**Background**

Operators of outdoor cameras need power and a network connection at each group of cameras, often on a wall or pole far from any building. They want a sealed outdoor electrical cabinet that arrives wired, runs from 230 V mains and keeps the cameras working through short power cuts. One fitter hangs it and connects the cables.

**Goals**

- Supply eight cameras at up to 20 W each, and carry them for at least 10 minutes without mains.
- Work in outside air from -40 to +50 °C at full load.
- Keep out dust and water jets to IP66.
- Let the fitter reach the four M8 wall bolts from the front with all the equipment in place.
- The door opens at least 115° and stays open in a 15 m/s wind. It survives a 100 N push on its free edge when fully open.

**Constraints**

- Volume: 2,000 a year.
- Size over everything that projects: at most 340 mm wide, 480 mm high and 250 mm deep.
- Mass: at most 20 kg, complete.
- It takes the operator's standard network switch, 50 mm wide, 162 mm high and 126 mm deep from the face of a 35 x 7.5 mm rail to EN 60715. The switch runs on 48 V and has eight camera ports and two fibre ports.
- Cables enter from below: ten data or fibre cables of 4 to 6 mm and one mains cable of 6 to 9 mm.
- The site's earth conductor ends in an M6 ring lug and is connected from outside.
- The lock takes the operator's 3 mm double-bit key (DIN 43668) and 3 Nm on it.
- Works cost: at most €700 without the switch.

The designer's answer:

**What the brief adds up to**

1. **Power.** Eight cameras take 160 W. I allow 10 W for the switch and 27 W for charging (0.5 A x 54.4 V), 197 W in all, so a 240 W, 48 V supply has margin.

2. **Heat.** IP66 and a small box mean that heat leaves only through the walls. Front, sides and ends give about 0.41 m²; at 5.5 W/m²K that is about 2.25 W/K. An estimated 33 W of losses then warms the inside by 15 K. A fan with filters would cool better, but it opens the sealed room and needs servicing. I stay with closed walls and set 55 °C as the limit inside.

3. **Cold.** A 100 W heater alone gives 100 / 2.25 = 44 K, which holds +4 °C inside at -40 °C. Its thermostat closes below +5 °C and opens at 15 °C.

**Fitting it all behind one door**

4. **Batteries in a stack.** Four 12 V, 2.2 Ah batteries in series make 48 V. Laid flat side by side they cover 244 x 178 mm. Even in the largest cabinet allowed, with a mounting plate about 394 mm high, that leaves 216 mm for the 162 mm switch and the 100 mm heater above one another. Stacked flat they cover 61 x 178 mm and rise 140 mm, which the depth needed by the switch already provides.

5. **Two rails.** Supply and switch share the upper rail, 17 mm apart. Heater, thermostat, relay, fuse, earth terminals and breaker sit on the lower one. The heater is at the lower left, diagonally opposite the batteries and 60 mm below the supply. The switch's face is 67 mm behind the door's sheet, which leaves room for plugs and cable bends.

6. **A plate that leaves the wall bolts free.** The 246 x 344 mm mounting plate passes through the 251 x 351 mm door opening, so it is wired on the bench. Its corners are notched 25 x 22 mm round the wall bolts. It is 2.28 mm galvanised steel, with dimples that stand it 6 mm off the back and tapped collars in place of loose nuts.

**A box that welds shut**

7. **Coated mild steel.** Stainless sheet would resist scratches better but costs more. A moulded box needs a large tool that 2,000 a year repays slowly. The cost aim decides for DC01 sheet, 1.21 mm thick, which holds clinch nuts, with powder on it. Back and sides are one bent piece; two end panels close it.

8. **A raised lip.** The front turns in 23 mm, then out 16 mm. The door's rim reaches 9 mm past the lip's crest, so water runs down a channel outside the seal. The 8 mm door foam is squeezed to 5.3 mm, or 34%.

**Hinges outside the seal, inside the rim**

9. **Hidden pins.** External hinges would stand out from the side. Pins inside the sealed room would need an opening in it. I put them between lip and rim, on stainless leaves, and the rim swings in under the leaves' arms. The rim's edge swings at √(6.5² + 7²) = 9.6 mm radius and clears the leaf's upright by 1.0 mm. The shell is cut for both hands, and blanking plates close the spare holes.

10. **A folding stay.** A strap would stop the door but let it flap. Two 156 mm links stop 2.5° short of straight, with the door at 130°, and wave washers in the pivots add friction. The 100 N push acts 291 mm from the pins and the stay 64 mm from them, so it pulls about 460 N. That is 460 / (9.7 x 1.9) = 25 MPa of plain tension in a link at its hole; bending comes on top, because the links lie side by side.

11. **One quarter-turn latch.** Several locking points would press the foam more evenly but cost more. One ramped cam reaches 14 mm behind the frame, and two hat-shaped strips stiffen the door.

**Cables from below**

12. **A removable plate.** Glands fitted straight into the cabinet would have to be tightened from inside, behind the equipment. A 2.28 mm plate takes ten PG7 glands and one M16 gland on the bench and comes off with four screws. Spacers set its 5 mm foam to 3.2 mm, a 36% squeeze. A pressed bead round it stiffens the bottom panel and sheds run-off.

13. **Earth through the wall.** A blind stainless boss joins the M6 lug outside to a stud inside without a leak path.

**Making, at 2,000 a year**

- Shell, top panel, door: laser, press brake, weld, powder. They share one bend radius; the corners need reliefs or mitres.
- Bottom panel: laser blank, then press tools for bead, flange and lip; holes that face the bead are pierced after forming. The bead needs soft slopes.
- Gland plate: laser and powder, with holes large enough for the coat.
- Mounting plate and door strips: turret punch, which asks for few tool shapes; the strips are then bent.
- Retainer, guard, tie bar, cam and stay: laser and brake, with holes kept away from bends.
- Hinge leaves: laser, formed and curled. Hinge brackets: laser and brake, then both ears drilled in line. Blanking plates: laser. Hinge pins: headed wire. Stay pins and earth boss: turned.
- Latch housing and insert: zinc die castings with draft; threads and seal seats are cut afterwards.
- Foam seals and battery pads: steel-rule die.
- Bought: rail units, batteries, glands, vent, splice box and fasteners. Finished rail units avoid developing a circuit board.

**Assembly**

1. Weld studs, hinge leaves and blanking plates to the shell, and the boss into the bottom panel; press in the clinch nuts and weld the stay's anchor to the top panel. Weld on both end panels, dress and coat.
2. Weld and coat the door and the gland plate.
3. Fit plugs, vent, label and earth lugs to the body.
4. Build and wire the mounting plate on the bench, then bolt it in.
5. Stack and strap the batteries; fit splice box and stay.
6. Fit foam and latch to the door, hang it, and pin hinges and stay.
7. Fit foam and glands to the gland plate, connect its earth lead and screw it on.
8. Connect batteries and the other earth leads; test earth, insulation and battery takeover.

**Check against the brief**

- Eight cameras at 20 W: met on rating, 197 W of 240 W; the supply's derating at 55 °C is still to be checked.
- 10 minutes' backup: to be tested. 48 V x 2.2 Ah / 170 W is 37 minutes nominally; the high current and cold will cut that.
- -40 °C: to be tested. On a wall in still air the heat balance holds with mains on; wind and the bare back on a pole must be added. The heater is off during a power cut, so a restart from cold needs proof.
- +50 °C at full load: missed. The inside reaches about 65 °C; full load is allowed up to 40 °C of air. The largest cabinet in the brief would still reach about 61 °C. Holding 55 °C takes 33 / 5 = 6.6 W/K, nearly three times what the walls shed, so I ask the buyer: is full load up to 40 °C enough, or may the cabinet outgrow its size limit, which leaves 33 mm in width, 50 mm in height and 31 mm in depth, to take a closed air-to-air heat exchanger, at the price of money and fans to service? The model that follows has no exchanger, and its release waits for that answer. There is no sun roof, so a hot site needs shade. Charging stops above 50 °C at the batteries, and they age faster in heat. At full load that means air of about 35 °C, where a spent string stays empty until it cools. A second question for the buyer: is that enough, or should the cabinet take batteries that may be charged hotter?
- IP66: to be tested, with every gland filled. With the flex of door and plate, the least squeeze is estimated at 29% and 26%.
- Wall bolts reached from the front: met at three, with 11.8 mm round the axis where a 13 mm socket needs about 9; to be tested at the upper right one. The open stay crosses in front of it, so the ratchet has to turn in the 40 mm or so between lip and stay, or the stay must move.
- Door angle: met, 130° against 115°.
- 15 m/s wind: to be tested. It needs about 2.7 Nm; the stay's friction is estimated at 4 Nm.
- 100 N on the open door: to be tested. The hinge leaf bears an estimated 170 MPa against a yield of about 210 MPa; the stay's bending has to be worked out before release.
- Size: met, 307 x 430 x 219 mm over vent, glands and latch, within 340 x 480 x 250 mm.
- Mass: met, about 16 kg of 20 kg.
- Switch and rail: met; 50 x 162 x 126 mm fits on the 35 x 7.5 mm rail, between two end stops.
- Cables: met; the glands take 3 to 6.5 mm (ten, for 4 to 6 mm) and 5 to 10 mm (one, for 6 to 9 mm).
- M6 earth from outside: met, by the boss's M6 thread, 9 mm deep.
- Key: met for fit, with a 3 mm pin in the keyway. 3 Nm is to be tested; the latch stop bears about 120 MPa.
- Cost: not costed; parts and labour must be priced against the €700 first. Coated mild steel, the single latch, die-cut foam and bought rail units serve it.

design.py (build123d, millimetres) builds the pieces and their assembly, and ends with product, the parts list, where each made piece names the folder of its shop programs. Its other words: bodies: what moves as one, the first standing still; joins: how the copies of a body hold; joints: a tree, each at 0 in the pose drawn; after: joints that move first; holds_by: the pair that keeps a setting, or hand, or load; stops: copies that meet at the end of a range; loops: pins that close a linkage; cables: drawn only; order: each copy with the way it comes from, and how far; show: about six seconds of the product at work; in_place: wound, tied or threaded where it sits; yearly: how many are made in a year; spec: the ratings, loads, sizes and flows of such a product. Part 1 of 2:

FILE: design.py
from collections import namedtuple
from math import cos, radians, sin, sqrt, tan

from build123d import *


# Body
WIDTH, DEPTH = 300, 189
HEIGHT = 400
SHEET = 1.21  # the nearest stock to 1 mm that holds clinch nuts
BEND = 1.5
ROUND = SHEET + BEND
FLANGE = 23
LIP = 16
WALL_HOLE, PLUG_LIP = 8.5, 1  # plugged until the wall bolts and their sealing washers go in
WALL_PITCH, WALL_ROOM = (224, 328), 14  # within the door's opening, with room for a socket round each bolt
VENT_AT, VENT_THREAD, VENT_HOLE, VENT_FLATS, VENT_HIGH = (170, 120), 12, 12.4, 17, 6  # M12 x 1.5, high in the left wall
BEAD_PATH, BEAD_CORNER = (244, 144), 26
BEAD_HIGH, BEAD_CREST, BEAD_BASE, BEAD_WIDE, BEAD_BEND = 2.5, 3, 12, 14.4, 3.5
OPENING, OPENING_CORNER = (190, 92), 10
CLINCH_HOLE = 8.7  # for M6 clinch nuts
EARTH_AT, LABEL_AT, LABEL_D = (130, 26), (136.5, 50.5), 14
BOSS_PILOT, BOSS_HOLE, BOSS_PROUD, EARTH_THREAD = 8.4, 8.6, 0.5, 6  # M6 for the site's earth conductor, whose lug lies on the boss's bare face
BOSS_D, BOSS_LONG, BOSS_STUD, BOSS_NECK, BOSS_RELIEF = 12, 14, 13, 4.6, 1.6
BOSS_TAPPED, BOSS_DRILLED = 9, 11.5  # blind, so that the body stays sealed
BOND_AT = (-185, 60), (-160, 60)  # studs in the right wall for the earth leads of door and gland plate

# Gland plate
PLATE, PLATE_CORNER = (228, 129), 11
PLATE_PITCH, PLATE_HOLE = (207, 110), 7
PLATE_T = 2.28  # stiff enough to squeeze the foam between the screws
PLATE_EARTH_AT = 62, -34  # a stud butt welded on the inner face, with no hole in the plate; its lead stays clear of the opening's edge
PLATE_FOAM, FOAM_INSET, FOAM_WINDOW, FOAM_CORNER = 5, 1, (206, 107), 28
SPACER_D, PLATE_GAP = 11, 3.2  # spacers welded to the plate, on which the screws tighten
Gland = namedtuple("Gland", "thread pitch hole flats long bore nut")
SMALL = Gland(12.5, 1.27, 12.8, 16, 21, 6.5, 17)  # PG7, DIN 40430
LARGE = Gland(16, 1.5, 16.4, 19, 24, 10.2, 22)  # M16 x 1.5, EN 60423; its sleeve is drawn wide open, for 10 mm cable
GLAND_FIELD, GLAND_PITCH, LARGE_AT = -15.5, (30, 46), (76, 0)
GLAND_TURNS = (0, 0, 0, 20, 25, 0, 0, 0, 30, 20)
GLAND_TAIL, GLAND_NUT = 8, 5
SEAL, SEALED = 1, 0.8  # flat rubber, free and fitted

# Door
DOOR, DOOR_RIM, DOOR_GAP = (298, 398), 15.5, 7
GASKET, GASKET_WIDE, GASKET_T, GASKET_CORNER = (259, 359), 10, 8, 4
STRIP_LONG, STRIP_X, STRIP_TOP, STRIP_LEG, STRIP_HIGH = 330, 60, 20, 10, 11
STRIP_HOLE, STRIP_PITCH, STRIP_HOLES = 4.2, 25, 13
DOOR_STUD = (96, -155)

# Hinges, about the pin
PIN_X, PIN_RISE, HINGE_Y, SWING = 142.5, 14, 135, 130
PIN_D, PIN_HEAD, PIN_HEAD_T, PIN_GROOVE, PIN_GROOVE_W, PIN_TIP = 4, 6, 1.5, 3.2, 0.65, 1.5  # DIN 6799 clip
LEAF_T, BLANK_T, BLANK_WIDE, BLANK_CORNER = 1.9, 2.66, 9, 1.5  # the feet that stand in the gap under the door
LEAF_WIDE, LEAF_REACH, CURL, CURL_R = 44, 11.5, 290, 2.15
WELD_IN, WELD_PITCH, WELD_HOLE = 6, 28, 4.8  # holes in the flanges for plug welds
BRACKET_T, BRACKET_WIDE, BRACKET_SPAN, EAR, EAR_HOLE = 1.9, 12, LEAF_WIDE + 1, 3.8, 4.3  # the holes have room for their coat

# Folding stay under the top panel
STAY_X, STAY_Y, STAY_WIDE, STAY_T = (-80, 25), 163, 14, 1.9
STAY_HOLE, STAY_GAP = 4.3, 0.7  # a wave washer presses in the gap of each pivot, so that the stay doesn't droop
STAY_TAIL, STAY_FINGER, FINGER_WIDE = 32, 8.5, 5
KINK = radians(2.5)  # so nearly straight with the door open that the pivots' friction holds it against the wind
ANCHOR_WIDE, ANCHOR_FOOT, ANCHOR_LEG, ANCHOR_DROP = 28, 26, 15, 10

# Quarter-turn latch, about the seat of its head
LATCH_X, HEAD_D, HEAD_HIGH, HEAD_DRAFT, HEAD_SLOPE = -98, 26, 5.3, 4, 3.5
CUTOUT, CUTOUT_FLATS = 22.5, 20.3
BARREL, BARREL_PITCH, BARREL_FLATS, BARREL_LONG, RUN_OUT, TAIL_D = 22, 1.5, 20, 13, 2.3, 19.5
POCKET_D, POCKET_FLOOR, BORE, LEAD_IN, DRAFT = 16.6, 10, 12, 1, 2
STOP_R, STOP_HIGH, STOP_ANGLE, TURN = 6.7, 2.5, 60, 90
INSERT_HIGH, JOURNAL, LATCH_PLAY = 13, 11.9, 0.25
KEY_PIN, KEY_ROUND, KEY_SLOT, KEY_DEEP = 3, 8, (13.5, 2.8), 9  # 3 mm double-bit key, DIN 43668
RING_BORE, RING_CORD, RING_AT, GROOVE_D, GROOVE_W = 9.5, 1.5, 5, 9.6, 2
SQUARE, SQUARE_LONG, CAM_THREAD, CAM_TAPPED, CAM_DRILLED = 8, 2.4, 6, 15.7, 17.4
CAM_T, CAM_WIDE, CAM_REACH, CAM_SQUARE = 2.66, 19, 42, 8.2
WING, WING_ROOT, WING_RAMP, WING_CORNER = (22, 21), 4.5, 10, 4

# Mounting plate and what it carries
MOUNT, MOUNT_T, MOUNT_PITCH = (246, 344), 2.28, (132, 304)
DIMPLE_D, DIMPLE_DEEP, DIMPLE_HOLE, MOUNT_THREAD, COLLAR, SCREW_HOLE = 18, 6, 10, 4, 1.7, 4.8
RAIL_WIDE, RAIL_HIGH, RAIL_BACK, RAIL_T, RAIL_SLOT = 35, 7.5, 27, 1, 25  # top-hat rail, EN 60715
UPPER_RAIL, UPPER_LONG, LOWER_RAIL, LOWER_LONG = (-37, 71), 172, (0, -102), 245  # the stay folds in above the switch
BATTERY, BATTERY_Y, BATTERIES, TAB_Y, TAB_HIGH = (61, 178, 35), 46.5, 4, 75, 6
RETAINER_T, RETAINER_HIGH, RETAINER_SHORT, RETAINER_PITCH = 1.52, 140, 5, (30, 150)
PAD, PAD_T, PAD_FITTED = (50, 120), 8, 5.5  # one keeps the strap tight, the other takes batteries 2 over or under length
STRAP_WIDE, STRAP_T, STRAP_SLOT, PROBE, PROBE_AT = 25, 1.2, (5, 30), (20, 5, 12), (70, 110)  # the probe's leads leave it beyond the shelf's edge
BAR_AT, BAR_LONG, BAR_HIGH, BAR_FOOT, BAR_SHELF = (-11, -170), 86, 62, 18, 36  # its shelf is level with the rear row of glands
BAR_PITCH, FOOT_SCREW, DRIVER_HOLE = 50, 11, 9
TIE_SLOT, TIE_PITCH, TIE_SLOTS, TIE_Y, CORNER = (7, 3), 10, 8, 28, 3
GUARD_X, GUARD_ENDS, GUARD_HIGH, GUARD_ROOF, GUARD_FOOT = -63, (-38, 62), 107, 58, 18  # about the lower rail
GUARD_NOTCH, GUARD_PITCH = (40, 10), 58
LOOM_X, LOOM_Y, LOOM_Z, CORE, HOP = -32, -50.5, 21, 4.2, 6  # the way of the mains wires over the plate; they hop over the lower rail
SHELF_TIE = 64, -55  # holds them clear of the cut edge of the batteries' shelf
TIE_MOUNT, TIE_MOUNTS = (19, 19, 4), (SHELF_TIE, (42, LOOM_Y), (-7, LOOM_Y), (LOOM_X, -137))
SPLICE, SPLICE_AT, SPLICE_EAR, SPLICE_RECESS = (80, 120, 25), (-115, 140), 3, 18  # clear of the tall units

# Rail units: place, size, and terminals as (offset along the rail, lower or upper end, tier)
Unit = namedtuple("Unit", "x rail width length depth terminals")
Terminal = namedtuple("Terminal", "x end tier", defaults=[1])
SUPPLY = Unit(-74.5, UPPER_RAIL, 85, 125, 125, {
    "PE": (-34, -1), "N": (-26, -1), "L": (-18, -1), "+": (26, -1), "-": (34, -1), "+2": (26, -1, 3), "-2": (34, -1, 3),
    "battery +": (10, -1, 3), "battery -": (18, -1, 3), "probe 1": (10, -1), "probe 2": (18, -1)})
SWITCH = Unit(10, UPPER_RAIL, 50, 162, 126, {"-": (-15, -1), "+": (-7, -1), "PE": (15, -1)})
END_STOP = Unit(0, UPPER_RAIL, 6, 45, 15, {})
HEATER, FINS_HIGH = Unit(-96.5, LOWER_RAIL, 40, 100, 36, {"PE": (-2, -1), "N": (6, -1), "L": (14, -1)}), 85
THERMOSTAT = Unit(17, LOWER_RAIL, 32, 60, 38, {"1": (-8, -1), "2": (8, -1)})
RELAY = Unit(42, LOWER_RAIL, 17.5, 90, 44, {"A2": (-4, 1), "A1": (4, 1), "14": (-4, 1, 2), "11": (4, -1)})
FUSE = Unit(60, LOWER_RAIL, 17.5, 80, 44, {"1": (0, 1), "2": (0, -1)})
TERMINAL = Unit(78, LOWER_RAIL, 6, 70, 40, {"lower": (0, -1), "lower 2": (0, -1, 2), "upper": (0, 1), "upper 2": (0, 1, 2)})
TERMINAL_2 = TERMINAL._replace(x=TERMINAL.x - TERMINAL.width)
BREAKER = Unit(99, LOWER_RAIL, 35, 80, 44, {"L": (-9, 1), "N": (9, 1), "L in": (-9, -1), "N in": (9, -1)})
NOSE, NOSE_HIGH, CLAMP_DOWN, CLAMP_DEEP, TOGGLE_Z, THROW = 45, 22, 12, 4, 62, 60

# Standard parts
WASHER_T, BONDED_T, SERRATED_T, LOCK_T, CONICAL_T = 1.6, 1.2, 1, 0.5, 1.5
LUG_T, LUG_LONG, LATCH_NUT, STUD_FLANGE = 0.8, 17, 5, {5: 6.5, 6: 7.5, 8: 9}

# Levels above the floor
BACK = PLUG_LIP
FRONT = BACK + DEPTH
DOOR_FACE = FRONT + DOOR_GAP + DOOR_RIM
DOOR_INSIDE = DOOR_FACE - SHEET
PIN_Z = FRONT + PIN_RISE
LATCH_SEAT = DOOR_FACE + SEALED
CAM_FACE = FRONT - SHEET
MOUNT_FACE = BACK + SHEET + DIMPLE_DEEP + MOUNT_T
RAIL_FACE = MOUNT_FACE + RAIL_HIGH

# Sizes that follow
LIP_X = WIDTH / 2 - FLANGE
RELIEF_X = DOOR[0] / 2 - SHEET - BEND / 2
BOSS_FACE = -SHEET - BOSS_PROUD
PIN_LONG, STAY_PIN_LONG = BRACKET_SPAN + 2 * BRACKET_T + 0.5, 2 * STAY_T + STAY_GAP
EAR_DROP = DOOR_INSIDE - PIN_Z
HOUSING_LONG = LATCH_SEAT - CAM_FACE - LATCH_PLAY
JOURNAL_LONG = LATCH_SEAT - CAM_FACE - POCKET_FLOOR
RETAINER_X, RETAINER_Y = (BATTERY[0] + RETAINER_T) / 2, (BATTERY[1] + PAD_FITTED + RETAINER_T) / 2
RETAINER_EDGE, RETAINER_BASE = RETAINER_SHORT - BATTERY[0] / 2, 2 * (RETAINER_Y - RETAINER_SHORT)
BATTERY_X = MOUNT[0] / 2 - RETAINER_T - BATTERY[0] / 2
RETAINER_AT = BATTERY_X, BATTERY_Y + PAD_FITTED / 2
SLOT_AT = BATTERY_X - (BATTERY[0] + STRAP_SLOT[0]) / 2, BATTERY_Y
STACK_Z = MOUNT_FACE + RETAINER_T + PAD_FITTED
NOTCH = [(size - pitch) / 2 + WALL_ROOM for size, pitch in zip(MOUNT, WALL_PITCH)]

# The stay's links, and its three pivots with the door shut
HINGE_AT = Vector(PIN_X, 0, PIN_Z)
ON_BODY, ON_DOOR = Vector(STAY_X[0], 0, CAM_FACE - STAY_T + ANCHOR_DROP), Vector(STAY_X[1], 0, DOOR_INSIDE - ANCHOR_DROP)
STAY_LONG = (HINGE_AT + (ON_DOOR - HINGE_AT).rotate(Axis.Y, SWING) - ON_BODY).length / (2 * cos(KINK / 2))
HALF_SPAN = (ON_DOOR - ON_BODY) / 2
ELBOW = ON_BODY + HALF_SPAN + HALF_SPAN.rotate(Axis.Y, 90).normalized() * sqrt(STAY_LONG**2 - HALF_SPAN.length**2)
FINGER_EDGE = (STAY_TAIL - STAY_GAP / 2) * tan(KINK) - STAY_WIDE / 2 / cos(KINK)


def grid(pitch, count=(2, 2), about=(0, 0)):
    return [(about[0] + p.position.X, about[1] + p.position.Y) for p in GridLocations(*pitch, *count).local_locations]


SMALL_AT = grid(GLAND_PITCH, (5, 2), (GLAND_FIELD, 0))
HINGE_HOLES = [at for foot in grid((2 * (PIN_X - WELD_IN), 2 * HINGE_Y)) for at in grid((0, WELD_PITCH), (1, 2), foot)]
RAIL_SCREWS = grid((3 * RAIL_SLOT, 0), (3, 1), UPPER_RAIL) + grid((4 * RAIL_SLOT, 0), (3, 1), LOWER_RAIL)
RETAINER_SCREWS = grid(RETAINER_PITCH, about=RETAINER_AT)
BAR_SCREWS = grid((BAR_PITCH, 0), (2, 1), (BAR_AT[0], BAR_AT[1] + FOOT_SCREW))
GUARD_SCREWS = grid((0, GUARD_PITCH), (1, 2), (GUARD_X + FOOT_SCREW, LOWER_RAIL[1]))
COLLARS = RAIL_SCREWS + RETAINER_SCREWS + BAR_SCREWS + GUARD_SCREWS
SPLICE_HOLES = grid((0, SPLICE[1] - SPLICE_RECESS), (1, 2), ((SPLICE[0] - SPLICE_RECESS) / 2, 0))


def both_sides(half):
    return [(-u, v) for u, v in reversed(half)] + half


# Middle lines of the bent sections
MID = SHEET / 2
SHELL_LINE = both_sides([(WIDTH / 2 - MID, MID), (WIDTH / 2 - MID, DEPTH - MID), (LIP_X - MID, DEPTH - MID), (LIP_X - MID, DEPTH + LIP)])
END_LINE = [(MID, 0), (MID, DEPTH - MID), (FLANGE + MID, DEPTH - MID), (FLANGE + MID, DEPTH + LIP)]
BEAD_LINE = both_sides([(BEAD_CREST / 2, MID - BEAD_HIGH), (BEAD_BASE / 2, MID), (BEAD_WIDE / 2, MID)])
DOOR_LINES = [both_sides([(size / 2 - MID, -MID), (size / 2 - MID, -DOOR_RIM)]) for size in DOOR]
STRIP_LINE = both_sides([(STRIP_TOP / 2, MID - STRIP_HIGH), (STRIP_TOP / 2, -MID), (STRIP_TOP / 2 + STRIP_LEG, -MID)])
KNUCKLE = CURL_R + LEAF_T / 2
LEAF_LINE = [(0, LEAF_T / 2), (-LEAF_REACH, LEAF_T / 2), (-LEAF_REACH, PIN_RISE + KNUCKLE), (0, PIN_RISE + KNUCKLE)]
BRACKET_LINE = both_sides([((BRACKET_SPAN + BRACKET_T) / 2, EAR_DROP - BRACKET_T / 2), ((BRACKET_SPAN + BRACKET_T) / 2, -EAR)])
FINGER_LINE = [(STAY_WIDE / 2, STAY_T / 2), (STAY_TAIL + STAY_T / 2, STAY_T / 2), (STAY_TAIL + STAY_T / 2, STAY_FINGER)]
ANCHOR_LINE = [(-ANCHOR_FOOT, -STAY_T / 2), (-STAY_T / 2, -STAY_T / 2), (-STAY_T / 2, -ANCHOR_LEG)]
CAM_LINE = [(0, -CAM_T / 2), (WING_ROOT, -CAM_T / 2),
            (WING_ROOT + WING[1] * cos(radians(WING_RAMP)), -CAM_T / 2 - WING[1] * sin(radians(WING_RAMP)))]
BASE_LINE = [(RETAINER_EDGE, RETAINER_T / 2), (RETAINER_X, RETAINER_T / 2), (RETAINER_X, RETAINER_HIGH)]
SHELF_LINE = [(RETAINER_EDGE, -RETAINER_Y), (RETAINER_X, -RETAINER_Y), (RETAINER_X, RETAINER_Y), (RETAINER_EDGE, RETAINER_Y)]
BAR_LINE = [(BAR_SHELF, BAR_HIGH - RETAINER_T / 2), (0, BAR_HIGH - RETAINER_T / 2), (0, RETAINER_T / 2), (BAR_FOOT, RETAINER_T / 2)]
GUARD_LINE = [(-GUARD_ROOF, GUARD_HIGH), (0, GUARD_HIGH), (0, RETAINER_T / 2), (GUARD_FOOT, RETAINER_T / 2)]

STANDING = (Align.CENTER, Align.CENTER, Align.MIN)
HANGING = (Align.CENTER, Align.CENTER, Align.MAX)


def bent(line, t=SHEET, r=BEND):
    """The section of a sheet of thickness t, bent with inside radius r."""
    with BuildSketch() as section:
        with BuildLine():
            FilletPolyline(*line, radius=r + t / 2)
        trace(line_width=t)
    return section.sketch


def sector(inner, outer, angle):
    """Part of a ring, about +y."""
    with BuildSketch() as ring:
        with BuildLine():
            CenterArc((0, 0), (inner + outer) / 2, 90 - angle / 2, angle)
        trace(line_width=outer - inner)
    return ring.sketch


def mitre():
    """The part of the front flange that belongs to an end panel, in plan."""
    with BuildSketch() as plan:
        Polygon(*both_sides([(WIDTH / 2, 0), (WIDTH / 2, ROUND), (WIDTH / 2 - ROUND, ROUND), (LIP_X + BEND, FLANGE - BEND),
                             (LIP_X - SHEET, FLANGE - BEND), (LIP_X - SHEET, FLANGE + SHEET)]), align=None)
    return plan.sketch


# ---- Body ----
def make_shell():  # back and sides in one piece
    with BuildPart() as shell:
        with BuildSketch(Plane.XZ):
            add(bent(SHELL_LINE))
        extrude(amount=HEIGHT / 2 - SHEET, both=True)
        with BuildSketch(Plane.XY.offset(DEPTH - ROUND)):
            with PolarLocations(HEIGHT / 2, 2, 90):
                add(mitre(), rotation=90)
        extrude(amount=ROUND + LIP, mode=Mode.SUBTRACT)
        with BuildSketch(Plane.XY.offset(DEPTH + BEND)):  # the lips end flush with those of the end panels
            with GridLocations(0, HEIGHT - FLANGE, 1, 2):
                Rectangle(WIDTH, FLANGE)
        extrude(amount=LIP, mode=Mode.SUBTRACT)
        with Locations(Plane.XY.offset(DEPTH)), Locations(*HINGE_HOLES):
            Hole(WELD_HOLE / 2, SHEET)
        with GridLocations(*WALL_PITCH, 2, 2):
            Hole(WALL_HOLE / 2, SHEET)
        with Locations(Pos(-WIDTH / 2, *VENT_AT) * Rot(Y=-90)):
            Hole(VENT_HOLE / 2, SHEET)
    return shell.part


def make_top_panel():
    with BuildPart() as panel:
        with BuildSketch(Plane.YZ):
            add(bent(END_LINE))
        extrude(amount=WIDTH / 2, both=True)
        with BuildSketch():
            add(mitre())
        extrude(amount=DEPTH + LIP, mode=Mode.INTERSECT)
        fillet(panel.edges().filter_by(Axis.Y).group_by(Axis.Z)[0], ROUND)
    return panel.part


def beaded(panel):
    """Presses the bead that stiffens the panel round the gland plate and sheds run-off."""
    with BuildPart() as pressed:
        add(panel)
        with BuildSketch(Plane.XZ) as band, Locations((0, DEPTH / 2)):
            RectangleRounded(*BEAD_PATH, BEAD_CORNER)
            path = band.wire().moved(Plane.XZ.location)
            offset(amount=BEAD_WIDE / 2)
            RectangleRounded(BEAD_PATH[0] - BEAD_WIDE, BEAD_PATH[1] - BEAD_WIDE, BEAD_CORNER - BEAD_WIDE / 2, mode=Mode.SUBTRACT)
        extrude(amount=-SHEET, mode=Mode.SUBTRACT)
        with BuildSketch(Plane.XY.offset(DEPTH / 2)), Locations((BEAD_PATH[0] / 2, 0)):
            add(bent(BEAD_LINE, r=BEAD_BEND))
        sweep(path=path)
    return pressed.part


def make_bottom_panel():
    with BuildPart() as panel:
        add(beaded(make_top_panel()))
        with BuildSketch(Plane.XZ):
            with Locations((0, DEPTH / 2)):
                RectangleRounded(*OPENING, OPENING_CORNER)
                with GridLocations(*PLATE_PITCH, 2, 2):
                    Circle(CLINCH_HOLE / 2)
            with Locations(EARTH_AT):
                Circle(BOSS_HOLE / 2)
        extrude(amount=-SHEET, mode=Mode.SUBTRACT)
        with BuildSketch(Plane.XZ), Locations((0, DEPTH / 2)):  # the upper corners follow the shell's bends
            Rectangle(WIDTH, DEPTH)
            RectangleRounded(WIDTH, DEPTH, ROUND, mode=Mode.SUBTRACT)
        extrude(amount=-ROUND, mode=Mode.SUBTRACT)
    return panel.part


def make_earth_boss():
    # A thread outside; behind the panel a body and a stud
    with BuildPart() as boss:
        Cylinder(BOSS_PILOT / 2, -BOSS_FACE, align=HANGING)
        Cylinder(BOSS_D / 2, BOSS_LONG, align=STANDING)
        with Locations((0, 0, BOSS_LONG)):
            Cylinder(BOSS_NECK / 2, BOSS_RELIEF, align=STANDING)
        with Locations((0, 0, BOSS_LONG + BOSS_RELIEF)):
            Cylinder(EARTH_THREAD / 2, BOSS_STUD - BOSS_RELIEF, align=STANDING)
        chamfer(boss.edges().sort_by(Axis.Z)[-1], (EARTH_THREAD - BOSS_NECK) / 2)
        add(tapped_hole(EARTH_THREAD, BOSS_TAPPED, BOSS_DRILLED).moved(Pos(Z=BOSS_FACE)), mode=Mode.SUBTRACT)
    return boss.part


def tapped_hole(thread, tapped, drilled):
    """A blind hole of 1 mm pitch, from z = 0 upward."""
    core = (thread - 1) / 2
    with BuildPart() as hole:
        with BuildSketch(Plane.XZ):
            Polygon((0, 0), (thread / 2, 0), (thread / 2, tapped), (core, tapped), (core, drilled), (0, drilled + core / tan(radians(59))), align=None)
        revolve()
    return hole.part


def make_gland_plate():
    with BuildPart() as plate:
        with BuildSketch():
            RectangleRounded(*PLATE, PLATE_CORNER)
        extrude(amount=PLATE_T)
        with GridLocations(*PLATE_PITCH, 2, 2):
            Hole(PLATE_HOLE / 2)
        with Locations(*SMALL_AT):
            Hole(SMALL.hole / 2)
        with Locations(LARGE_AT):
            Hole(LARGE.hole / 2)
    return plate.part

def make_plate_gasket():  # stuck to the plate; at its free thickness
    with BuildPart() as gasket:
        with BuildSketch():
            RectangleRounded(*PLATE, PLATE_CORNER)
            offset(amount=-FOAM_INSET)
            RectangleRounded(*FOAM_WINDOW, FOAM_CORNER, mode=Mode.SUBTRACT)
        extrude(amount=PLATE_FOAM)
        with GridLocations(*PLATE_PITCH, 2, 2):
            Hole(SPACER_D / 2)
    return gasket.part


# ---- Door and hinges ----
def make_door():
    with BuildPart() as door:
        for plane, line, size in zip((Plane.XZ, Plane.YZ), DOOR_LINES, reversed(DOOR)):
            with BuildSketch(plane):
                add(bent(line))
            extrude(amount=size / 2 - ROUND, both=True)
        with Locations((0, 0, -ROUND)):  # the rims are welded together at the corners, below open reliefs
            with GridLocations(DOOR[0] - SHEET, 0, 2, 1):
                Box(SHEET, DOOR[1] - 2 * SHEET, DOOR_RIM - ROUND, align=HANGING)
            with GridLocations(0, DOOR[1] - SHEET, 1, 2):
                Box(DOOR[0], SHEET, DOOR_RIM - ROUND, align=HANGING)
                with GridLocations(2 * RELIEF_X, 0, 2, 1):
                    Cylinder(BEND / 2, SHEET, rotation=(90, 0, 0), mode=Mode.SUBTRACT)
        with BuildSketch(), Locations((LATCH_X, 0)):
            Circle(CUTOUT / 2)
            Rectangle(CUTOUT_FLATS, CUTOUT, mode=Mode.INTERSECT)
        extrude(amount=-SHEET, mode=Mode.SUBTRACT)
    return door.part


def make_door_gasket():  # an endless frame of self-adhesive foam
    with BuildPart() as gasket:
        with BuildSketch():
            RectangleRounded(*GASKET, GASKET_CORNER)
            RectangleRounded(GASKET[0] - 2 * GASKET_WIDE, GASKET[1] - 2 * GASKET_WIDE, GASKET_CORNER, mode=Mode.SUBTRACT)
        extrude(amount=GASKET_T)
    return gasket.part


def make_door_strip():
    """Welded along both edges, it makes a tube that keeps the door from twisting."""
    with BuildPart() as strip:
        with BuildSketch(Plane.XZ):
            add(bent(STRIP_LINE))
        extrude(amount=STRIP_LONG / 2, both=True)
        with GridLocations(0, STRIP_PITCH, 1, STRIP_HOLES):
            Hole(STRIP_HOLE / 2)
    return strip.part


def make_hinge_leaf():
    """The door's rim swings in under its arm."""
    with BuildPart() as leaf:
        with BuildSketch(Plane.XZ):
            add(bent(LEAF_LINE, LEAF_T, LEAF_T))
            with Locations((0, PIN_RISE)):  # the knuckle
                add(sector(CURL_R, CURL_R + LEAF_T, CURL), rotation=-CURL / 2)
        extrude(amount=LEAF_WIDE / 2, both=True)
    return leaf.part


def make_blanking_plate():
    """Shuts the spare holes: the shell is punched for both hands, and the hand is settled when it is welded."""
    with BuildPart() as plate:
        with BuildSketch():
            RectangleRounded(BLANK_WIDE, LEAF_WIDE, BLANK_CORNER)
        extrude(amount=BLANK_T)
    return plate.part


def make_hinge_bracket():
    with BuildPart() as bracket:
        with BuildSketch(Plane.YZ.offset(EAR)):
            add(bent(BRACKET_LINE, BRACKET_T))
        extrude(amount=-BRACKET_WIDE)
        fillet(bracket.edges().filter_by(Axis.Y).group_by(Axis.Z)[0], EAR)
        with Locations(Plane.XZ):
            Hole(EAR_HOLE / 2)
    return bracket.part


def grooved_pin(grip):
    with BuildPart() as pin:
        Cylinder(PIN_HEAD / 2, PIN_HEAD_T, align=HANGING)
        Cylinder(PIN_D / 2, grip + PIN_GROOVE_W + PIN_TIP, align=STANDING)
        chamfer(pin.edges().sort_by(Axis.Z)[-1], (PIN_D - PIN_GROOVE) / 2)
        add(make_washer(PIN_GROOVE, PIN_D, PIN_GROOVE_W).moved(Pos(Z=grip)), mode=Mode.SUBTRACT)
    return pin.part


def make_hinge_pin():
    return grooved_pin(PIN_LONG)


# ---- Stay ----
def stay_bar():
    with BuildSketch() as bar:
        SlotCenterPoint((-STAY_LONG / 2, 0), (0, 0), STAY_WIDE)
        Rectangle(STAY_TAIL - 2 * STAY_T, STAY_WIDE, align=(Align.MIN, Align.CENTER))
        with Locations((-STAY_LONG, 0), (0, 0)):
            Circle(STAY_HOLE / 2, mode=Mode.SUBTRACT)
    return bar.sketch


def make_stay_link():
    """The finger on its tail meets the other link's edge just short of straight; a touch on the elbow, or a firm push on the door, folds the stay."""
    with BuildPart() as link:
        with BuildSketch(Plane.XZ.offset(-FINGER_EDGE)):
            add(bent(FINGER_LINE, STAY_T, STAY_T))
        extrude(amount=FINGER_WIDE)
        extrude(stay_bar(), STAY_T)
    return link.part


def make_stay_anchor():
    with BuildPart() as anchor:
        with BuildSketch(Plane.YZ):
            add(bent(ANCHOR_LINE, STAY_T, STAY_T))
        extrude(amount=ANCHOR_WIDE / 2, both=True)
        fillet(anchor.edges().filter_by(Axis.Y).group_by(Axis.Z)[0] + anchor.edges().filter_by(Axis.Z).group_by(Axis.Y)[0], CORNER)
        with Locations(Plane.XZ), Locations((0, -ANCHOR_DROP)):
            Hole(STAY_HOLE / 2)
    return anchor.part


def make_stay_pin():
    return grooved_pin(STAY_PIN_LONG)


# ---- Latch ----
def make_latch_housing():
    """Its flats key it in the door; the lug on the pocket's floor stops the insert at both ends of its turn."""
    with BuildPart() as housing:
        with BuildSketch():
            Circle(HEAD_D / 2)
        extrude(amount=2 * HEAD_HIGH, taper=HEAD_DRAFT)
        split(bisect_by=Plane(Pos(Z=HEAD_HIGH) * Rot(Y=-HEAD_SLOPE)), keep=Keep.BOTTOM)
        fillet(housing.faces().sort_by(Axis.Z)[-1].edges(), 1)
        add(latch_barrel())
        with BuildSketch(Plane.XY.offset(-POCKET_FLOOR)):
            Circle(POCKET_D / 2)
        extrude(amount=POCKET_FLOOR + 2 * HEAD_HIGH, taper=-DRAFT, mode=Mode.SUBTRACT)
        with BuildSketch(Plane.XY.offset(-POCKET_FLOOR)):  # the stop
            add(sector(STOP_R, POCKET_D / 2 + 0.5, STOP_ANGLE), rotation=90 - TURN / 2)
        extrude(amount=STOP_HIGH)
        Hole(BORE / 2)
        with Locations((0, 0, -POCKET_FLOOR)):  # lead-in for the O-ring
            Cone(BORE / 2, BORE / 2 + 0.4, LEAD_IN, align=HANGING, mode=Mode.SUBTRACT)
    return housing.part


def latch_barrel(stock=0):
    with BuildPart() as barrel:
        with BuildSketch():
            Rectangle(BARREL_FLATS, 2 * BARREL)
        extrude(amount=-HOUSING_LONG, taper=DRAFT / 2)
        with BuildSketch(Plane.XZ):
            Polygon((0, 0), (BARREL / 2 + 2 * stock, 0), (BARREL / 2 + stock, -BARREL_LONG + stock), (TAIL_D / 2, -BARREL_LONG - (BARREL - TAIL_D) / 2),
                    (TAIL_D / 2 - 0.3, -HOUSING_LONG), (0, -HOUSING_LONG), align=None)
        revolve(mode=Mode.INTERSECT)
    return barrel.part


def make_latch_insert():
    with BuildPart() as insert:
        with BuildSketch():
            Circle(POCKET_D / 2 - LATCH_PLAY)
        extrude(amount=INSERT_HIGH, taper=-DRAFT)
        with BuildSketch():  # room for the housing's stop over a quarter turn
            add(sector(STOP_R - LATCH_PLAY, POCKET_D, STOP_ANGLE + TURN), rotation=90)
        extrude(amount=STOP_HIGH + LATCH_PLAY, mode=Mode.SUBTRACT)
        with BuildSketch(Plane.XY.offset(INSERT_HIGH)):  # the keyway
            Circle(KEY_ROUND / 2)
        extrude(amount=-KEY_DEEP, taper=DRAFT, mode=Mode.SUBTRACT)
        with BuildSketch(Plane.XY.offset(INSERT_HIGH)):
            Rectangle(*KEY_SLOT, rotation=90)
        extrude(amount=-KEY_DEEP, taper=DRAFT, mode=Mode.SUBTRACT)
        with BuildSketch(Plane.XY.offset(INSERT_HIGH - KEY_DEEP)):
            Circle(KEY_PIN / 2)
        extrude(amount=KEY_DEEP - 1, taper=DRAFT)
        fillet(insert.faces().filter_by(Plane.XY).sort_by(Axis.Z)[2].edges(), 0.4)
        Cylinder(JOURNAL / 2, JOURNAL_LONG, align=HANGING)
        add(make_washer(GROOVE_D, JOURNAL, GROOVE_W).moved(Pos(Z=-RING_AT - GROOVE_W / 2)), mode=Mode.SUBTRACT)
        with BuildSketch(Plane.XY.offset(-JOURNAL_LONG)):
            RectangleRounded(SQUARE, SQUARE, 0.8)
        extrude(amount=-SQUARE_LONG, taper=DRAFT)
        add(tapped_hole(CAM_THREAD, CAM_TAPPED, CAM_DRILLED).moved(Pos(Z=-JOURNAL_LONG - SQUARE_LONG)), mode=Mode.SUBTRACT)
    return insert.part


def cam_tongue():
    half, edge, shoulder = CAM_WIDE / 2, WING_ROOT - 1, CAM_REACH - WING[0] - CAM_T
    with BuildSketch() as tongue:
        Circle(half)
        Polygon((0, -half), (CAM_REACH, -half), (CAM_REACH, edge), (shoulder, edge), (shoulder - half + edge, half), (0, half), align=None)
        fillet(tongue.vertices().group_by(Axis.X)[-1].sort_by(Axis.Y)[0], WING_CORNER)
        RectangleRounded(CAM_SQUARE, CAM_SQUARE, 0.5, mode=Mode.SUBTRACT)
    return tongue.sketch


def make_cam():
    """Its bent wing leads in under the frame and draws the door down."""
    with BuildPart() as cam:
        extrude(cam_tongue(), -CAM_T)
        with BuildSketch(Plane.YZ.offset(CAM_REACH)):
            add(bent(CAM_LINE, CAM_T, CAM_T))
        extrude(amount=-WING[0])
        fillet(cam.edges().group_by(Axis.Y)[-2], WING_CORNER)
    return cam.part


# ---- Inside ----
def make_mounting_plate():
    with BuildPart() as plate:
        Box(*MOUNT, MOUNT_T, align=HANGING)
        with Locations(*grid(MOUNT_PITCH)):  # dimples stand it off the back
            with Locations((0, 0, -MOUNT_T)):
                Cone(DIMPLE_D / 2, DIMPLE_D / 2 + DIMPLE_DEEP, DIMPLE_DEEP, align=HANGING)
            Cone(DIMPLE_D / 2, DIMPLE_D / 2 + DIMPLE_DEEP, DIMPLE_DEEP, align=HANGING, mode=Mode.SUBTRACT)
            Hole(DIMPLE_HOLE / 2)
        with Locations(*COLLARS):  # tapped collars
            Cylinder((MOUNT_THREAD + MOUNT_T) / 2, MOUNT_T + COLLAR, align=HANGING)
            Hole(MOUNT_THREAD / 2)
        with BuildSketch():
            with GridLocations(*MOUNT, 2, 2):  # the corners make way for the wall bolts
                Rectangle(2 * NOTCH[0], 2 * NOTCH[1])
            with Locations(SLOT_AT):
                Rectangle(*STRAP_SLOT)
        extrude(amount=-MOUNT_T, mode=Mode.SUBTRACT)
    return plate.part


def make_battery_retainer():
    """Stays on the plate. With the strap undone the batteries stand on its lower shelf, and the upper one keeps them from toppling; it is open on the side of their tabs."""
    with BuildPart() as retainer:
        with BuildSketch(Plane.XZ):
            add(bent(BASE_LINE, RETAINER_T))
        extrude(amount=RETAINER_BASE / 2, both=True)
        with BuildSketch(Plane.XY.offset(RETAINER_SHORT)):
            add(bent(SHELF_LINE, RETAINER_T))
        extrude(amount=RETAINER_HIGH - RETAINER_SHORT)
        fillet(retainer.edges().group_by(Axis.X)[0].group_by(SortBy.LENGTH)[0], CORNER)
        with GridLocations(*RETAINER_PITCH, 2, 2):
            Hole(SCREW_HOLE / 2)
    return retainer.part


def make_battery_pad():
    with BuildPart() as pad:
        with BuildSketch():
            RectangleRounded(*PAD, CORNER)
        extrude(amount=PAD_T)
    return pad.part


def make_tie_bar():
    """The data cables are tied on its shelf; the heater's wires pass beneath."""
    with BuildPart() as bar:
        with BuildSketch(Plane.YZ):
            add(bent(BAR_LINE, RETAINER_T))
        extrude(amount=BAR_LONG / 2, both=True)
        fillet(bar.edges().filter_by(Axis.Z).group_by(SortBy.LENGTH)[0], CORNER)
        with Locations((0, FOOT_SCREW)), GridLocations(BAR_PITCH, 0, 2, 1):
            Hole(SCREW_HOLE / 2)
        with BuildSketch(Plane.XY.offset(BAR_HIGH)):
            with Locations((0, FOOT_SCREW)), GridLocations(BAR_PITCH, 0, 2, 1):
                Circle(DRIVER_HOLE / 2)
            with Locations((0, TIE_Y)), GridLocations(TIE_PITCH, 0, TIE_SLOTS, 1):
                SlotOverall(*TIE_SLOT, rotation=90)
        extrude(amount=-RETAINER_T, mode=Mode.SUBTRACT)
    return bar.part


def make_heater_guard():
    """A flue, open at both ends, that keeps cables and fingers off the fins and their glow off the thermostat."""
    with BuildPart() as guard:
        with BuildSketch(Plane.XZ.offset(-GUARD_ENDS[1])):
            add(bent(GUARD_LINE, RETAINER_T))
        extrude(amount=GUARD_ENDS[1] - GUARD_ENDS[0])
        fillet(guard.edges().filter_by(Axis.Z).group_by(SortBy.LENGTH)[0], CORNER)
        Box(3 * GUARD_FOOT, *GUARD_NOTCH, align=STANDING, mode=Mode.SUBTRACT)  # over the rail
        with Locations((FOOT_SCREW, 0)), GridLocations(0, GUARD_PITCH, 1, 2):
            Hole(SCREW_HOLE / 2)
    return guard.part


# ---- Bought units ----
def make_rail(length, slots):
    web, t = (RAIL_BACK - RAIL_T) / 2, RAIL_T
    with BuildPart() as rail:
        with BuildSketch(Plane.YZ):
            add(bent(both_sides([(web, t / 2), (web, RAIL_HIGH - t / 2), (RAIL_WIDE / 2, RAIL_HIGH - t / 2)]), t, 0.8))
        extrude(amount=length / 2, both=True)
        with BuildSketch(), GridLocations(RAIL_SLOT, 0, slots, 1):
            SlotOverall(18, 5.2)
        extrude(amount=t, mode=Mode.SUBTRACT)
    return rail.part


def rail_case(unit, nose=False):
    """A case with its screw terminals and the sprung clip for a 35 mm rail, whose face is z = 0."""
    edge = RAIL_WIDE / 2
    with BuildPart() as case:
        with Locations((0, 0, -3)):
            Box(unit.width, unit.length, unit.depth + 3, align=STANDING)
        if nose:
            Box(unit.width, NOSE, unit.depth + NOSE_HIGH, align=STANDING)
        fillet(case.edges().filter_by(Axis.X).filter_by_position(Axis.Z, 1, unit.depth + NOSE_HIGH), 1.5)
        with BuildSketch(Plane.YZ):
            Polygon(*both_sides([(edge + 0.05, 0), (edge + 0.05, -RAIL_T), (edge - 0.6, -RAIL_T), (edge + 0.4, -3)]), align=None)
        extrude(amount=unit.width, both=True, mode=Mode.SUBTRACT)
        for x, end, tier in (Terminal(*at) for at in unit.terminals.values()):
            with Locations((x, end * unit.length / 2, unit.depth - tier * CLAMP_DOWN)):
                Box(4, 2 * CLAMP_DEEP, 5, mode=Mode.SUBTRACT)
            with Locations((x, end * (unit.length / 2 - 6 * tier), unit.depth)):
                Hole(2, 3)
    return case.part


def make_breaker():
    with BuildPart() as breaker:
        add(rail_case(BREAKER, nose=True))
        with Locations((0, 0, TOGGLE_Z)):
            Cylinder(7, BREAKER.width - 4, rotation=(0, 90, 0), mode=Mode.SUBTRACT)
    return breaker.part


def make_toggle():
    with BuildPart() as toggle:
        Cylinder(6.9, BREAKER.width - 4.2, rotation=(0, 90, 0))
        Box(BREAKER.width - 4.2, 4, 17, align=STANDING, rotation=(THROW / 2, 0, 0))
    return toggle.part


def make_relay():
    with BuildPart() as relay:
        add(rail_case(RELAY, nose=True))
        with Locations((0, 0, RELAY.depth + NOSE_HIGH)), GridLocations(0, 16, 1, 2):  # threshold dials
            Cylinder(4, 2, align=STANDING)
    return relay.part


def make_fuse_holder():
    with BuildPart() as holder:
        add(rail_case(FUSE, nose=True))
        with Locations((0, 12, FUSE.depth + NOSE_HIGH)):  # the fuse carrier's grip
            Box(13, 10, 5, align=STANDING)
    return holder.part


def make_thermostat():
    with BuildPart() as thermostat:
        add(rail_case(THERMOSTAT))
        with Locations((0, -8, THERMOSTAT.depth)):
            Cylinder(7, 3, align=STANDING)
        with Locations((0, 10, THERMOSTAT.depth)), GridLocations(0, 4, 1, 4):  # air slots over the bimetal
            Box(24, 2, 4, mode=Mode.SUBTRACT)
    return thermostat.part


def make_heater():
    with BuildPart() as heater:
        add(rail_case(HEATER))
        with Locations((0, 7.5, HEATER.depth / 2)), GridLocations(7.6, 0, 6, 1):  # fins, above the terminal box
            Box(2, HEATER.length - 15, FINS_HIGH - HEATER.depth / 2, align=STANDING)
    return heater.part


def make_supply():
    with BuildPart() as supply:
        add(rail_case(SUPPLY))
        with Locations((0, 0, 45)), GridLocations(7, SUPPLY.length, 10, 2):  # vents
            Box(3, 4, 60, mode=Mode.SUBTRACT)
    return supply.part


def make_switch():
    with BuildPart() as switch:
        add(rail_case(SWITCH))
        with Locations((0, 18, SWITCH.depth)), GridLocations(16, 18, 2, 4):  # eight RJ45 ports
            Box(11, 12, 28, mode=Mode.SUBTRACT)
        with Locations((0, -42, SWITCH.depth)), GridLocations(0, 18, 1, 2):  # two SFP cages
            Box(9, 14, 60, mode=Mode.SUBTRACT)
    return switch.part


def make_battery():
    """Stacked end for end in turn, so that short links put them in series."""
    with BuildPart() as battery:
        with BuildSketch():
            RectangleRounded(*BATTERY[:2], 2)
        extrude(amount=BATTERY[2])
        chamfer(battery.edges().filter_by(Plane.XY), 1)
        with Locations((-BATTERY[0] / 2, 0, BATTERY[2] / 2)), GridLocations(0, 2 * TAB_Y, 1, 2):
            Box(2 * TAB_HIGH, 4.8, 0.8)
    return battery.part


def make_strap():
    """Through the slot in the mounting plate, behind it, and round its edge, the retainer and the stack; it takes any height of stack."""
    wide, high = BATTERY[0] + RETAINER_T, STACK_Z + BATTERIES * BATTERY[2] - MOUNT_FACE + MOUNT_T
    with BuildPart() as strap:
        with BuildSketch(Plane.XZ), Locations((RETAINER_T / 2, high / 2 - MOUNT_T)):
            RectangleRounded(wide + 2 * STRAP_T, high + 2 * STRAP_T, STRAP_T)
            Rectangle(wide, high, mode=Mode.SUBTRACT)
        extrude(amount=STRAP_WIDE / 2, both=True)
        with Locations((0, 0, high - MOUNT_T)):  # its buckle
            Box(12, STRAP_WIDE + 6, 4, align=STANDING)
    return strap.part


def make_probe():
    with BuildPart() as probe:
        Box(*PROBE)
        fillet(probe.edges().filter_by(Axis.Y), 2)
    return probe.part

def make_tie_mount():
    with BuildPart() as mount:
        Box(*TIE_MOUNT, align=STANDING)
        with Locations((0, 0, TIE_MOUNT[2] / 2)), PolarLocations(0, 2, angular_range=180):
            Box(TIE_MOUNT[0], 4, 1.5, mode=Mode.SUBTRACT)
    return mount.part


def make_splice_box():
    with BuildPart() as box:
        with BuildSketch():
            RectangleRounded(*SPLICE[:2], 5)
        extrude(amount=SPLICE[2])
        with Locations(*SPLICE_HOLES):  # its nuts lie in the two front corners, just behind the door's opening
            Hole(3.5)
            with Locations((0, 0, SPLICE_EAR)):
                Box(SPLICE_RECESS, SPLICE_RECESS, SPLICE[2], align=STANDING, mode=Mode.SUBTRACT)
        with Locations((-10, SPLICE[1] / 2, SPLICE[2] / 2)), GridLocations(24, 0, 2, 1):  # two SC adapters
            Box(13, 20, 9.5)
    return box.part


# ---- Standard parts ----
def make_gland(size):
    cap, dome = 6, size.long - 6.5
    with BuildPart() as gland:
        with Locations((0, 0, -GLAND_TAIL)):
            Cylinder(size.thread / 2, GLAND_TAIL + cap, align=STANDING)
        add(make_nut(size.bore, size.flats, 4), rotation=(0, 0, 15))
        add(make_nut(size.bore, size.flats, dome - cap).moved(Pos(Z=cap)))
        with Locations((0, 0, dome)):
            Cylinder(size.flats / 2 - 0.2, size.long - dome, align=STANDING)
        fillet(gland.edges().sort_by(Axis.Z)[-1], 3.5)
        Hole(size.bore / 2 + 0.4)
        add(make_sleeve(size), mode=Mode.SUBTRACT)
    return gland.part


def make_sleeve(size):
    with BuildPart() as sleeve:
        with BuildSketch(Plane.XY.offset(size.long - 1)):
            Circle(size.bore / 2 + 1.5)
            Circle(size.bore / 2, mode=Mode.SUBTRACT)
        extrude(amount=-size.long / 2)
    return sleeve.part


def make_vent():
    """Its membrane evens out the pressure, lets the batteries' gas seep out and keeps water off; heat leaves by the walls."""
    with BuildPart() as vent:
        Cylinder(VENT_THREAD / 2, GLAND_TAIL, align=HANGING)
        Hole(3)
        add(make_nut(6, VENT_FLATS, VENT_HIGH / 2))
        with Locations((0, 0, VENT_HIGH / 2)):
            Cylinder(VENT_FLATS / 2 - 1, VENT_HIGH / 2, align=STANDING)
        fillet(vent.edges().sort_by(Axis.Z)[-1], 1.5)
    return vent.part


def make_screw(d, length):
    head, high = {4: (8, 3.1), 6: (12, 4.6)}[d]
    with BuildPart() as screw:
        with BuildSketch(Plane.XZ):
            with BuildLine():
                Polyline((0, high), (0, -length), (0.4 * d, -length), (d / 2, 0.1 * d - length), (d / 2, 0), (head / 2, 0), (head / 2, high / 2))
                TangentArc((0, high), (head / 2, high / 2), tangent=(1, 0))
            make_face()
        revolve()
        for angle in (0, 90):  # cross recess
            with BuildSketch(Plane.XZ.rotated((0, 0, angle))):
                Polygon((-0.62 * d, high), (-0.15 * d, high / 4), (0.15 * d, high / 4), (0.62 * d, high), align=None)
            extrude(amount=0.11 * d, both=True, mode=Mode.SUBTRACT)
    return screw.part


def make_nut(d, flats, high):
    with BuildPart() as nut:
        Cylinder(0.578 * flats, high, align=STANDING)
        chamfer(nut.edges().filter_by(GeomType.CIRCLE), 0.06 * flats)
        with BuildSketch():
            RegularPolygon(flats / 2, 6, major_radius=False)
            Circle(d / 2, mode=Mode.SUBTRACT)
        extrude(amount=high, mode=Mode.INTERSECT)
    return nut.part


def make_lock_nut(d):
    flats, high, overall = {5: (8, 4.7, 6.2), 6: (10, 5.2, 7), 8: (13, 6.8, 9.2)}[d]
    with BuildPart() as nut:
        add(make_nut(d, flats, high))
        add(make_washer(d, 0.94 * flats, overall - high).moved(Pos(Z=high)))
        chamfer(nut.faces().sort_by(Axis.Z)[-1].outer_wire().edges(), 0.07 * flats)
    return nut.part


def make_washer(bore, outside, t):
    with BuildPart() as washer:
        Cylinder(outside / 2, t, align=STANDING)
        Hole(bore / 2)
    return washer.part


def make_stud(d, length):
    with BuildPart() as stud:
        Cylinder(d / 2, length, align=STANDING)
        chamfer(stud.edges().sort_by(Axis.Z)[-1], 0.1 * d)
        Cylinder(STUD_FLANGE[d] / 2, SEALED, align=STANDING)
    return stud.part


def make_clinch_nut():
    with BuildPart() as nut:
        Cylinder(5.5, 4, align=STANDING)
        Cylinder(CLINCH_HOLE / 2, 0.9, align=HANGING)
        Hole(3)
    return nut.part


def make_clip():
    with BuildPart() as clip:
        add(make_washer(PIN_GROOVE, 7, 0.6))
        with Locations((3.5, 0)):
            Box(7, 0.9 * PIN_GROOVE, 2, mode=Mode.SUBTRACT)
    return clip.part


def make_lug():
    with BuildPart() as lug:
        Cylinder(6, LUG_T, align=STANDING)
        Box(LUG_LONG, 4.5, LUG_T, align=(Align.MIN, Align.CENTER, Align.MIN))
        Hole(3.3)
    return lug.part


def make_plug():
    with BuildPart() as plug:
        Cylinder(7, PLUG_LIP, align=HANGING)
        Cylinder(WALL_HOLE / 2 + 0.2, SHEET, align=STANDING)
        with Locations((0, 0, SHEET)):
            Cone(WALL_HOLE / 2 + 0.5, WALL_HOLE / 2 - 1, 4, align=STANDING)
    return plug.part


def make_label():
    with BuildPart() as label:
        Cylinder(LABEL_D / 2, 0.2, align=STANDING)
    return label.part


def make_o_ring():
    with BuildPart() as ring:
        Torus((GROOVE_D + RING_CORD) / 2, RING_CORD / 2)
    return ring.part


# ---- Places ----
FLIP = Rot(X=180)
UNDERSIDE = Pos(0, -HEIGHT / 2, BACK) * Rot(X=90)  # z points out of the bottom panel
PORT = UNDERSIDE * Pos(0, DEPTH / 2)
PLATE_FACE = PORT * Pos(Z=PLATE_GAP + PLATE_T)
BOSS = UNDERSIDE * Pos(*EARTH_AT, -SHEET) * FLIP
RIGHT_WALL = Pos(X=WIDTH / 2 - SHEET)
BONDS = [RIGHT_WALL * Pos(0, *at) * Rot(Y=-90) * Rot(Z=turn) for at, turn in zip(BOND_AT, (0, 90))]
DOOR_EARTH, PLATE_EARTH = Pos(*DOOR_STUD, DOOR_INSIDE) * FLIP * Rot(Z=-90), PORT * Pos(*PLATE_EARTH_AT, PLATE_GAP) * FLIP
EARTH_POINTS = [BOSS * Pos(Z=BOSS_LONG) * Rot(Z=180), *BONDS, PLATE_EARTH, DOOR_EARTH]  # one lug under each nut
LUGS = [place * Pos(Z=WASHER_T) for place in EARTH_POINTS]
VENT = Pos(Z=BACK) * Pos(-WIDTH / 2, *VENT_AT) * Rot(Y=-90)
HINGES = [Pos(PIN_X, y, FRONT) for y in (-HINGE_Y, HINGE_Y)]
BLANKS = [Pos(WELD_IN - PIN_X, y, FRONT) for y in (-HINGE_Y, HINGE_Y)]
PINS = [place * Pos(Z=PIN_RISE) * Rot(X=way * 90) * Pos(Z=-BRACKET_SPAN / 2 - BRACKET_T) for place, way in zip(HINGES, (1, -1))]
LAYER = STAY_T + STAY_GAP  # from the door's anchor by both links to the body's
STAY_PINS = [Pos(at) * Pos(Y=STAY_Y - STAY_T + n * LAYER) * Rot(X=-90) for n, at in enumerate((ON_DOOR, ELBOW, ON_BODY))]
STAY_LINKS = [Plane(ELBOW + (0, STAY_Y + STAY_GAP, 0), ELBOW - ON_DOOR, (0, 1, 0)).location,
              Plane(ELBOW + (0, STAY_Y + 2 * LAYER, 0), ELBOW - ON_BODY, (0, -1, 0)).location]
ANCHORS = [Pos(ON_DOOR.X, STAY_Y, DOOR_INSIDE), Pos(ON_BODY.X, STAY_Y + 2 * LAYER + STAY_GAP, CAM_FACE - STAY_T) * FLIP]
LATCH = Pos(LATCH_X, 0, LATCH_SEAT)
CAM = Pos(LATCH_X, 0, CAM_FACE) * Rot(Z=180)
SPLICE_SEAT = RIGHT_WALL * Pos(0, *SPLICE_AT) * Rot(Y=-90)
SPLICE_STUDS = [SPLICE_SEAT * Pos(at) for at in SPLICE_HOLES]
RAIL_SEATS = [Pos(*at, MOUNT_FACE + RAIL_T) for at in RAIL_SCREWS]
RETAINER_SEATS, GUARD_SEATS, BAR_SEATS = ([Pos(*at, MOUNT_FACE + RETAINER_T) for at in screws] for screws in (RETAINER_SCREWS, GUARD_SCREWS, BAR_SCREWS))
PADS = [Pos(*RETAINER_AT, MOUNT_FACE + RETAINER_T),
        Pos(BATTERY_X, RETAINER_AT[1] + RETAINER_Y - RETAINER_T / 2, STACK_Z + BATTERIES * BATTERY[2] / 2) * Rot(X=90)]
PROBE_SEAT = Vector(PROBE_AT[0], RETAINER_AT[1] - RETAINER_Y - (RETAINER_T + PROBE[1]) / 2, PROBE_AT[1])  # under the batteries' shelf
SMALL_GLANDS = [PLATE_FACE * Pos(at) * Rot(Z=turn) for at, turn in zip(SMALL_AT, GLAND_TURNS)]
STOPPED = (SUPPLY, -1), (SUPPLY, 1), (SWITCH, -1), (SWITCH, 1), (HEATER, -1), (HEATER, 1), (THERMOSTAT, -1), (BREAKER, 1)
LARGE_GLAND = PLATE_FACE * Pos(LARGE_AT) * Rot(Z=15)


def on_rail(unit):
    return Pos(unit.x, unit.rail[1], RAIL_FACE)


if __name__ == "__main__":
    leaf, blank, bracket, pin, clip = make_hinge_leaf(), make_blanking_plate(), make_hinge_bracket(), make_hinge_pin(), make_clip()
    strip, battery, pad, plug, clinch_nut, lug = make_door_strip(), make_battery(), make_battery_pad(), make_plug(), make_clinch_nut(), make_lug()
    gland, sleeve, gland_seal, gland_nut = make_gland(SMALL), make_sleeve(SMALL), make_washer(SMALL.thread, 17.5, SEAL), make_nut(SMALL.thread, SMALL.nut, GLAND_NUT)
    link, anchor, stay_pin, tie_mount, end_stop = make_stay_link(), make_stay_anchor(), make_stay_pin(), make_tie_mount(), rail_case(END_STOP)
    screw4, screw6, lock_washer, spacer = make_screw(4, 8), make_screw(6, 14), make_washer(4.3, 8, LOCK_T), make_washer(PLATE_HOLE, SPACER_D, PLATE_GAP)
    nut5, nut6, nut8 = map(make_lock_nut, (5, 6, 8))
    washer5, washer8, sealing_washer = make_washer(5.3, 10, 1), make_washer(8.4, 16, WASHER_T), make_washer(6.2, 14, BONDED_T)
    wave_washer = make_washer(4.3, 9, 0.5)
    stud5, stud6, stud8 = make_stud(5, 12), make_stud(6, 12), make_stud(8, 16)
    assembly = Compound(children=[
        Pos(Z=BACK) * make_shell(),  # Shell-1
        Pos(0, -HEIGHT / 2, BACK) * make_bottom_panel(),  # Bottom panel-1
        Pos(0, HEIGHT / 2, BACK) * Rot(Z=180) * make_top_panel(),  # Top panel-1
        *[Pos(*at, BACK) * plug for at in grid(WALL_PITCH)],  # Wall plug
        VENT * Pos(Z=SEALED) * make_vent(),  # Vent-1
        VENT * make_washer(VENT_THREAD, VENT_FLATS, SEAL),  # Vent seal-1
        VENT * Pos(Z=-SHEET) * FLIP * make_nut(VENT_THREAD, VENT_FLATS, GLAND_NUT),  # Vent nut-1
        BOSS * make_earth_boss(),  # Earth boss-1
        UNDERSIDE * Pos(LABEL_AT) * make_label(),  # Earth label-1
        *[PORT * Pos(*at, -SHEET) * FLIP * clinch_nut for at in grid(PLATE_PITCH)],  # Clinch nut
        PORT * Pos(Z=(PLATE_GAP - PLATE_FOAM) / 2) * make_plate_gasket(),  # Plate gasket-1
        *[PORT * Pos(at) * spacer for at in grid(PLATE_PITCH)],  # Plate spacer
        PORT * Pos(Z=PLATE_GAP) * make_gland_plate(),  # Gland plate-1
        PLATE_EARTH * stud6,  # Plate earth stud-1
        *[PLATE_FACE * Pos(at) * sealing_washer for at in grid(PLATE_PITCH)],  # Sealing washer
        *[PLATE_FACE * Pos(*at, BONDED_T) * Rot(Z=20) * screw6 for at in grid(PLATE_PITCH)],  # Plate screw
        *[place * Pos(Z=SEALED) * gland for place in SMALL_GLANDS],  # Small gland
        *[place * Pos(Z=SEALED) * sleeve for place in SMALL_GLANDS],  # Small gland sleeve
        *[place * gland_seal for place in SMALL_GLANDS],  # Small gland seal
        *[place * Pos(Z=-PLATE_T) * FLIP * gland_nut for place in SMALL_GLANDS],  # Small locknut
        LARGE_GLAND * Pos(Z=SEALED) * make_gland(LARGE),  # Large gland-1
        LARGE_GLAND * Pos(Z=SEALED) * make_sleeve(LARGE),  # Large gland sleeve-1
        LARGE_GLAND * make_washer(LARGE.thread, 21.5, SEAL),  # Large gland seal-1
        LARGE_GLAND * Pos(Z=-PLATE_T) * FLIP * make_nut(LARGE.thread, LARGE.nut, GLAND_NUT),  # Large locknut-1
        *[place * leaf for place in HINGES],  # Hinge leaf
        *[place * blank for place in BLANKS],  # Blanking plate
        *[place * Pos(Z=PIN_RISE) * bracket for place in HINGES],  # Hinge bracket
        *[place * pin for place in PINS],  # Hinge pin
        *[place * Pos(Z=PIN_LONG) * Rot(Z=way * 90) * clip for place, way in zip(PINS, (1, -1))],  # Pin clip
        *[place * anchor for place in ANCHORS],  # Stay anchor
        *[place * link for place in STAY_LINKS],  # Stay link
        *[place * stay_pin for place in STAY_PINS],  # Stay pin
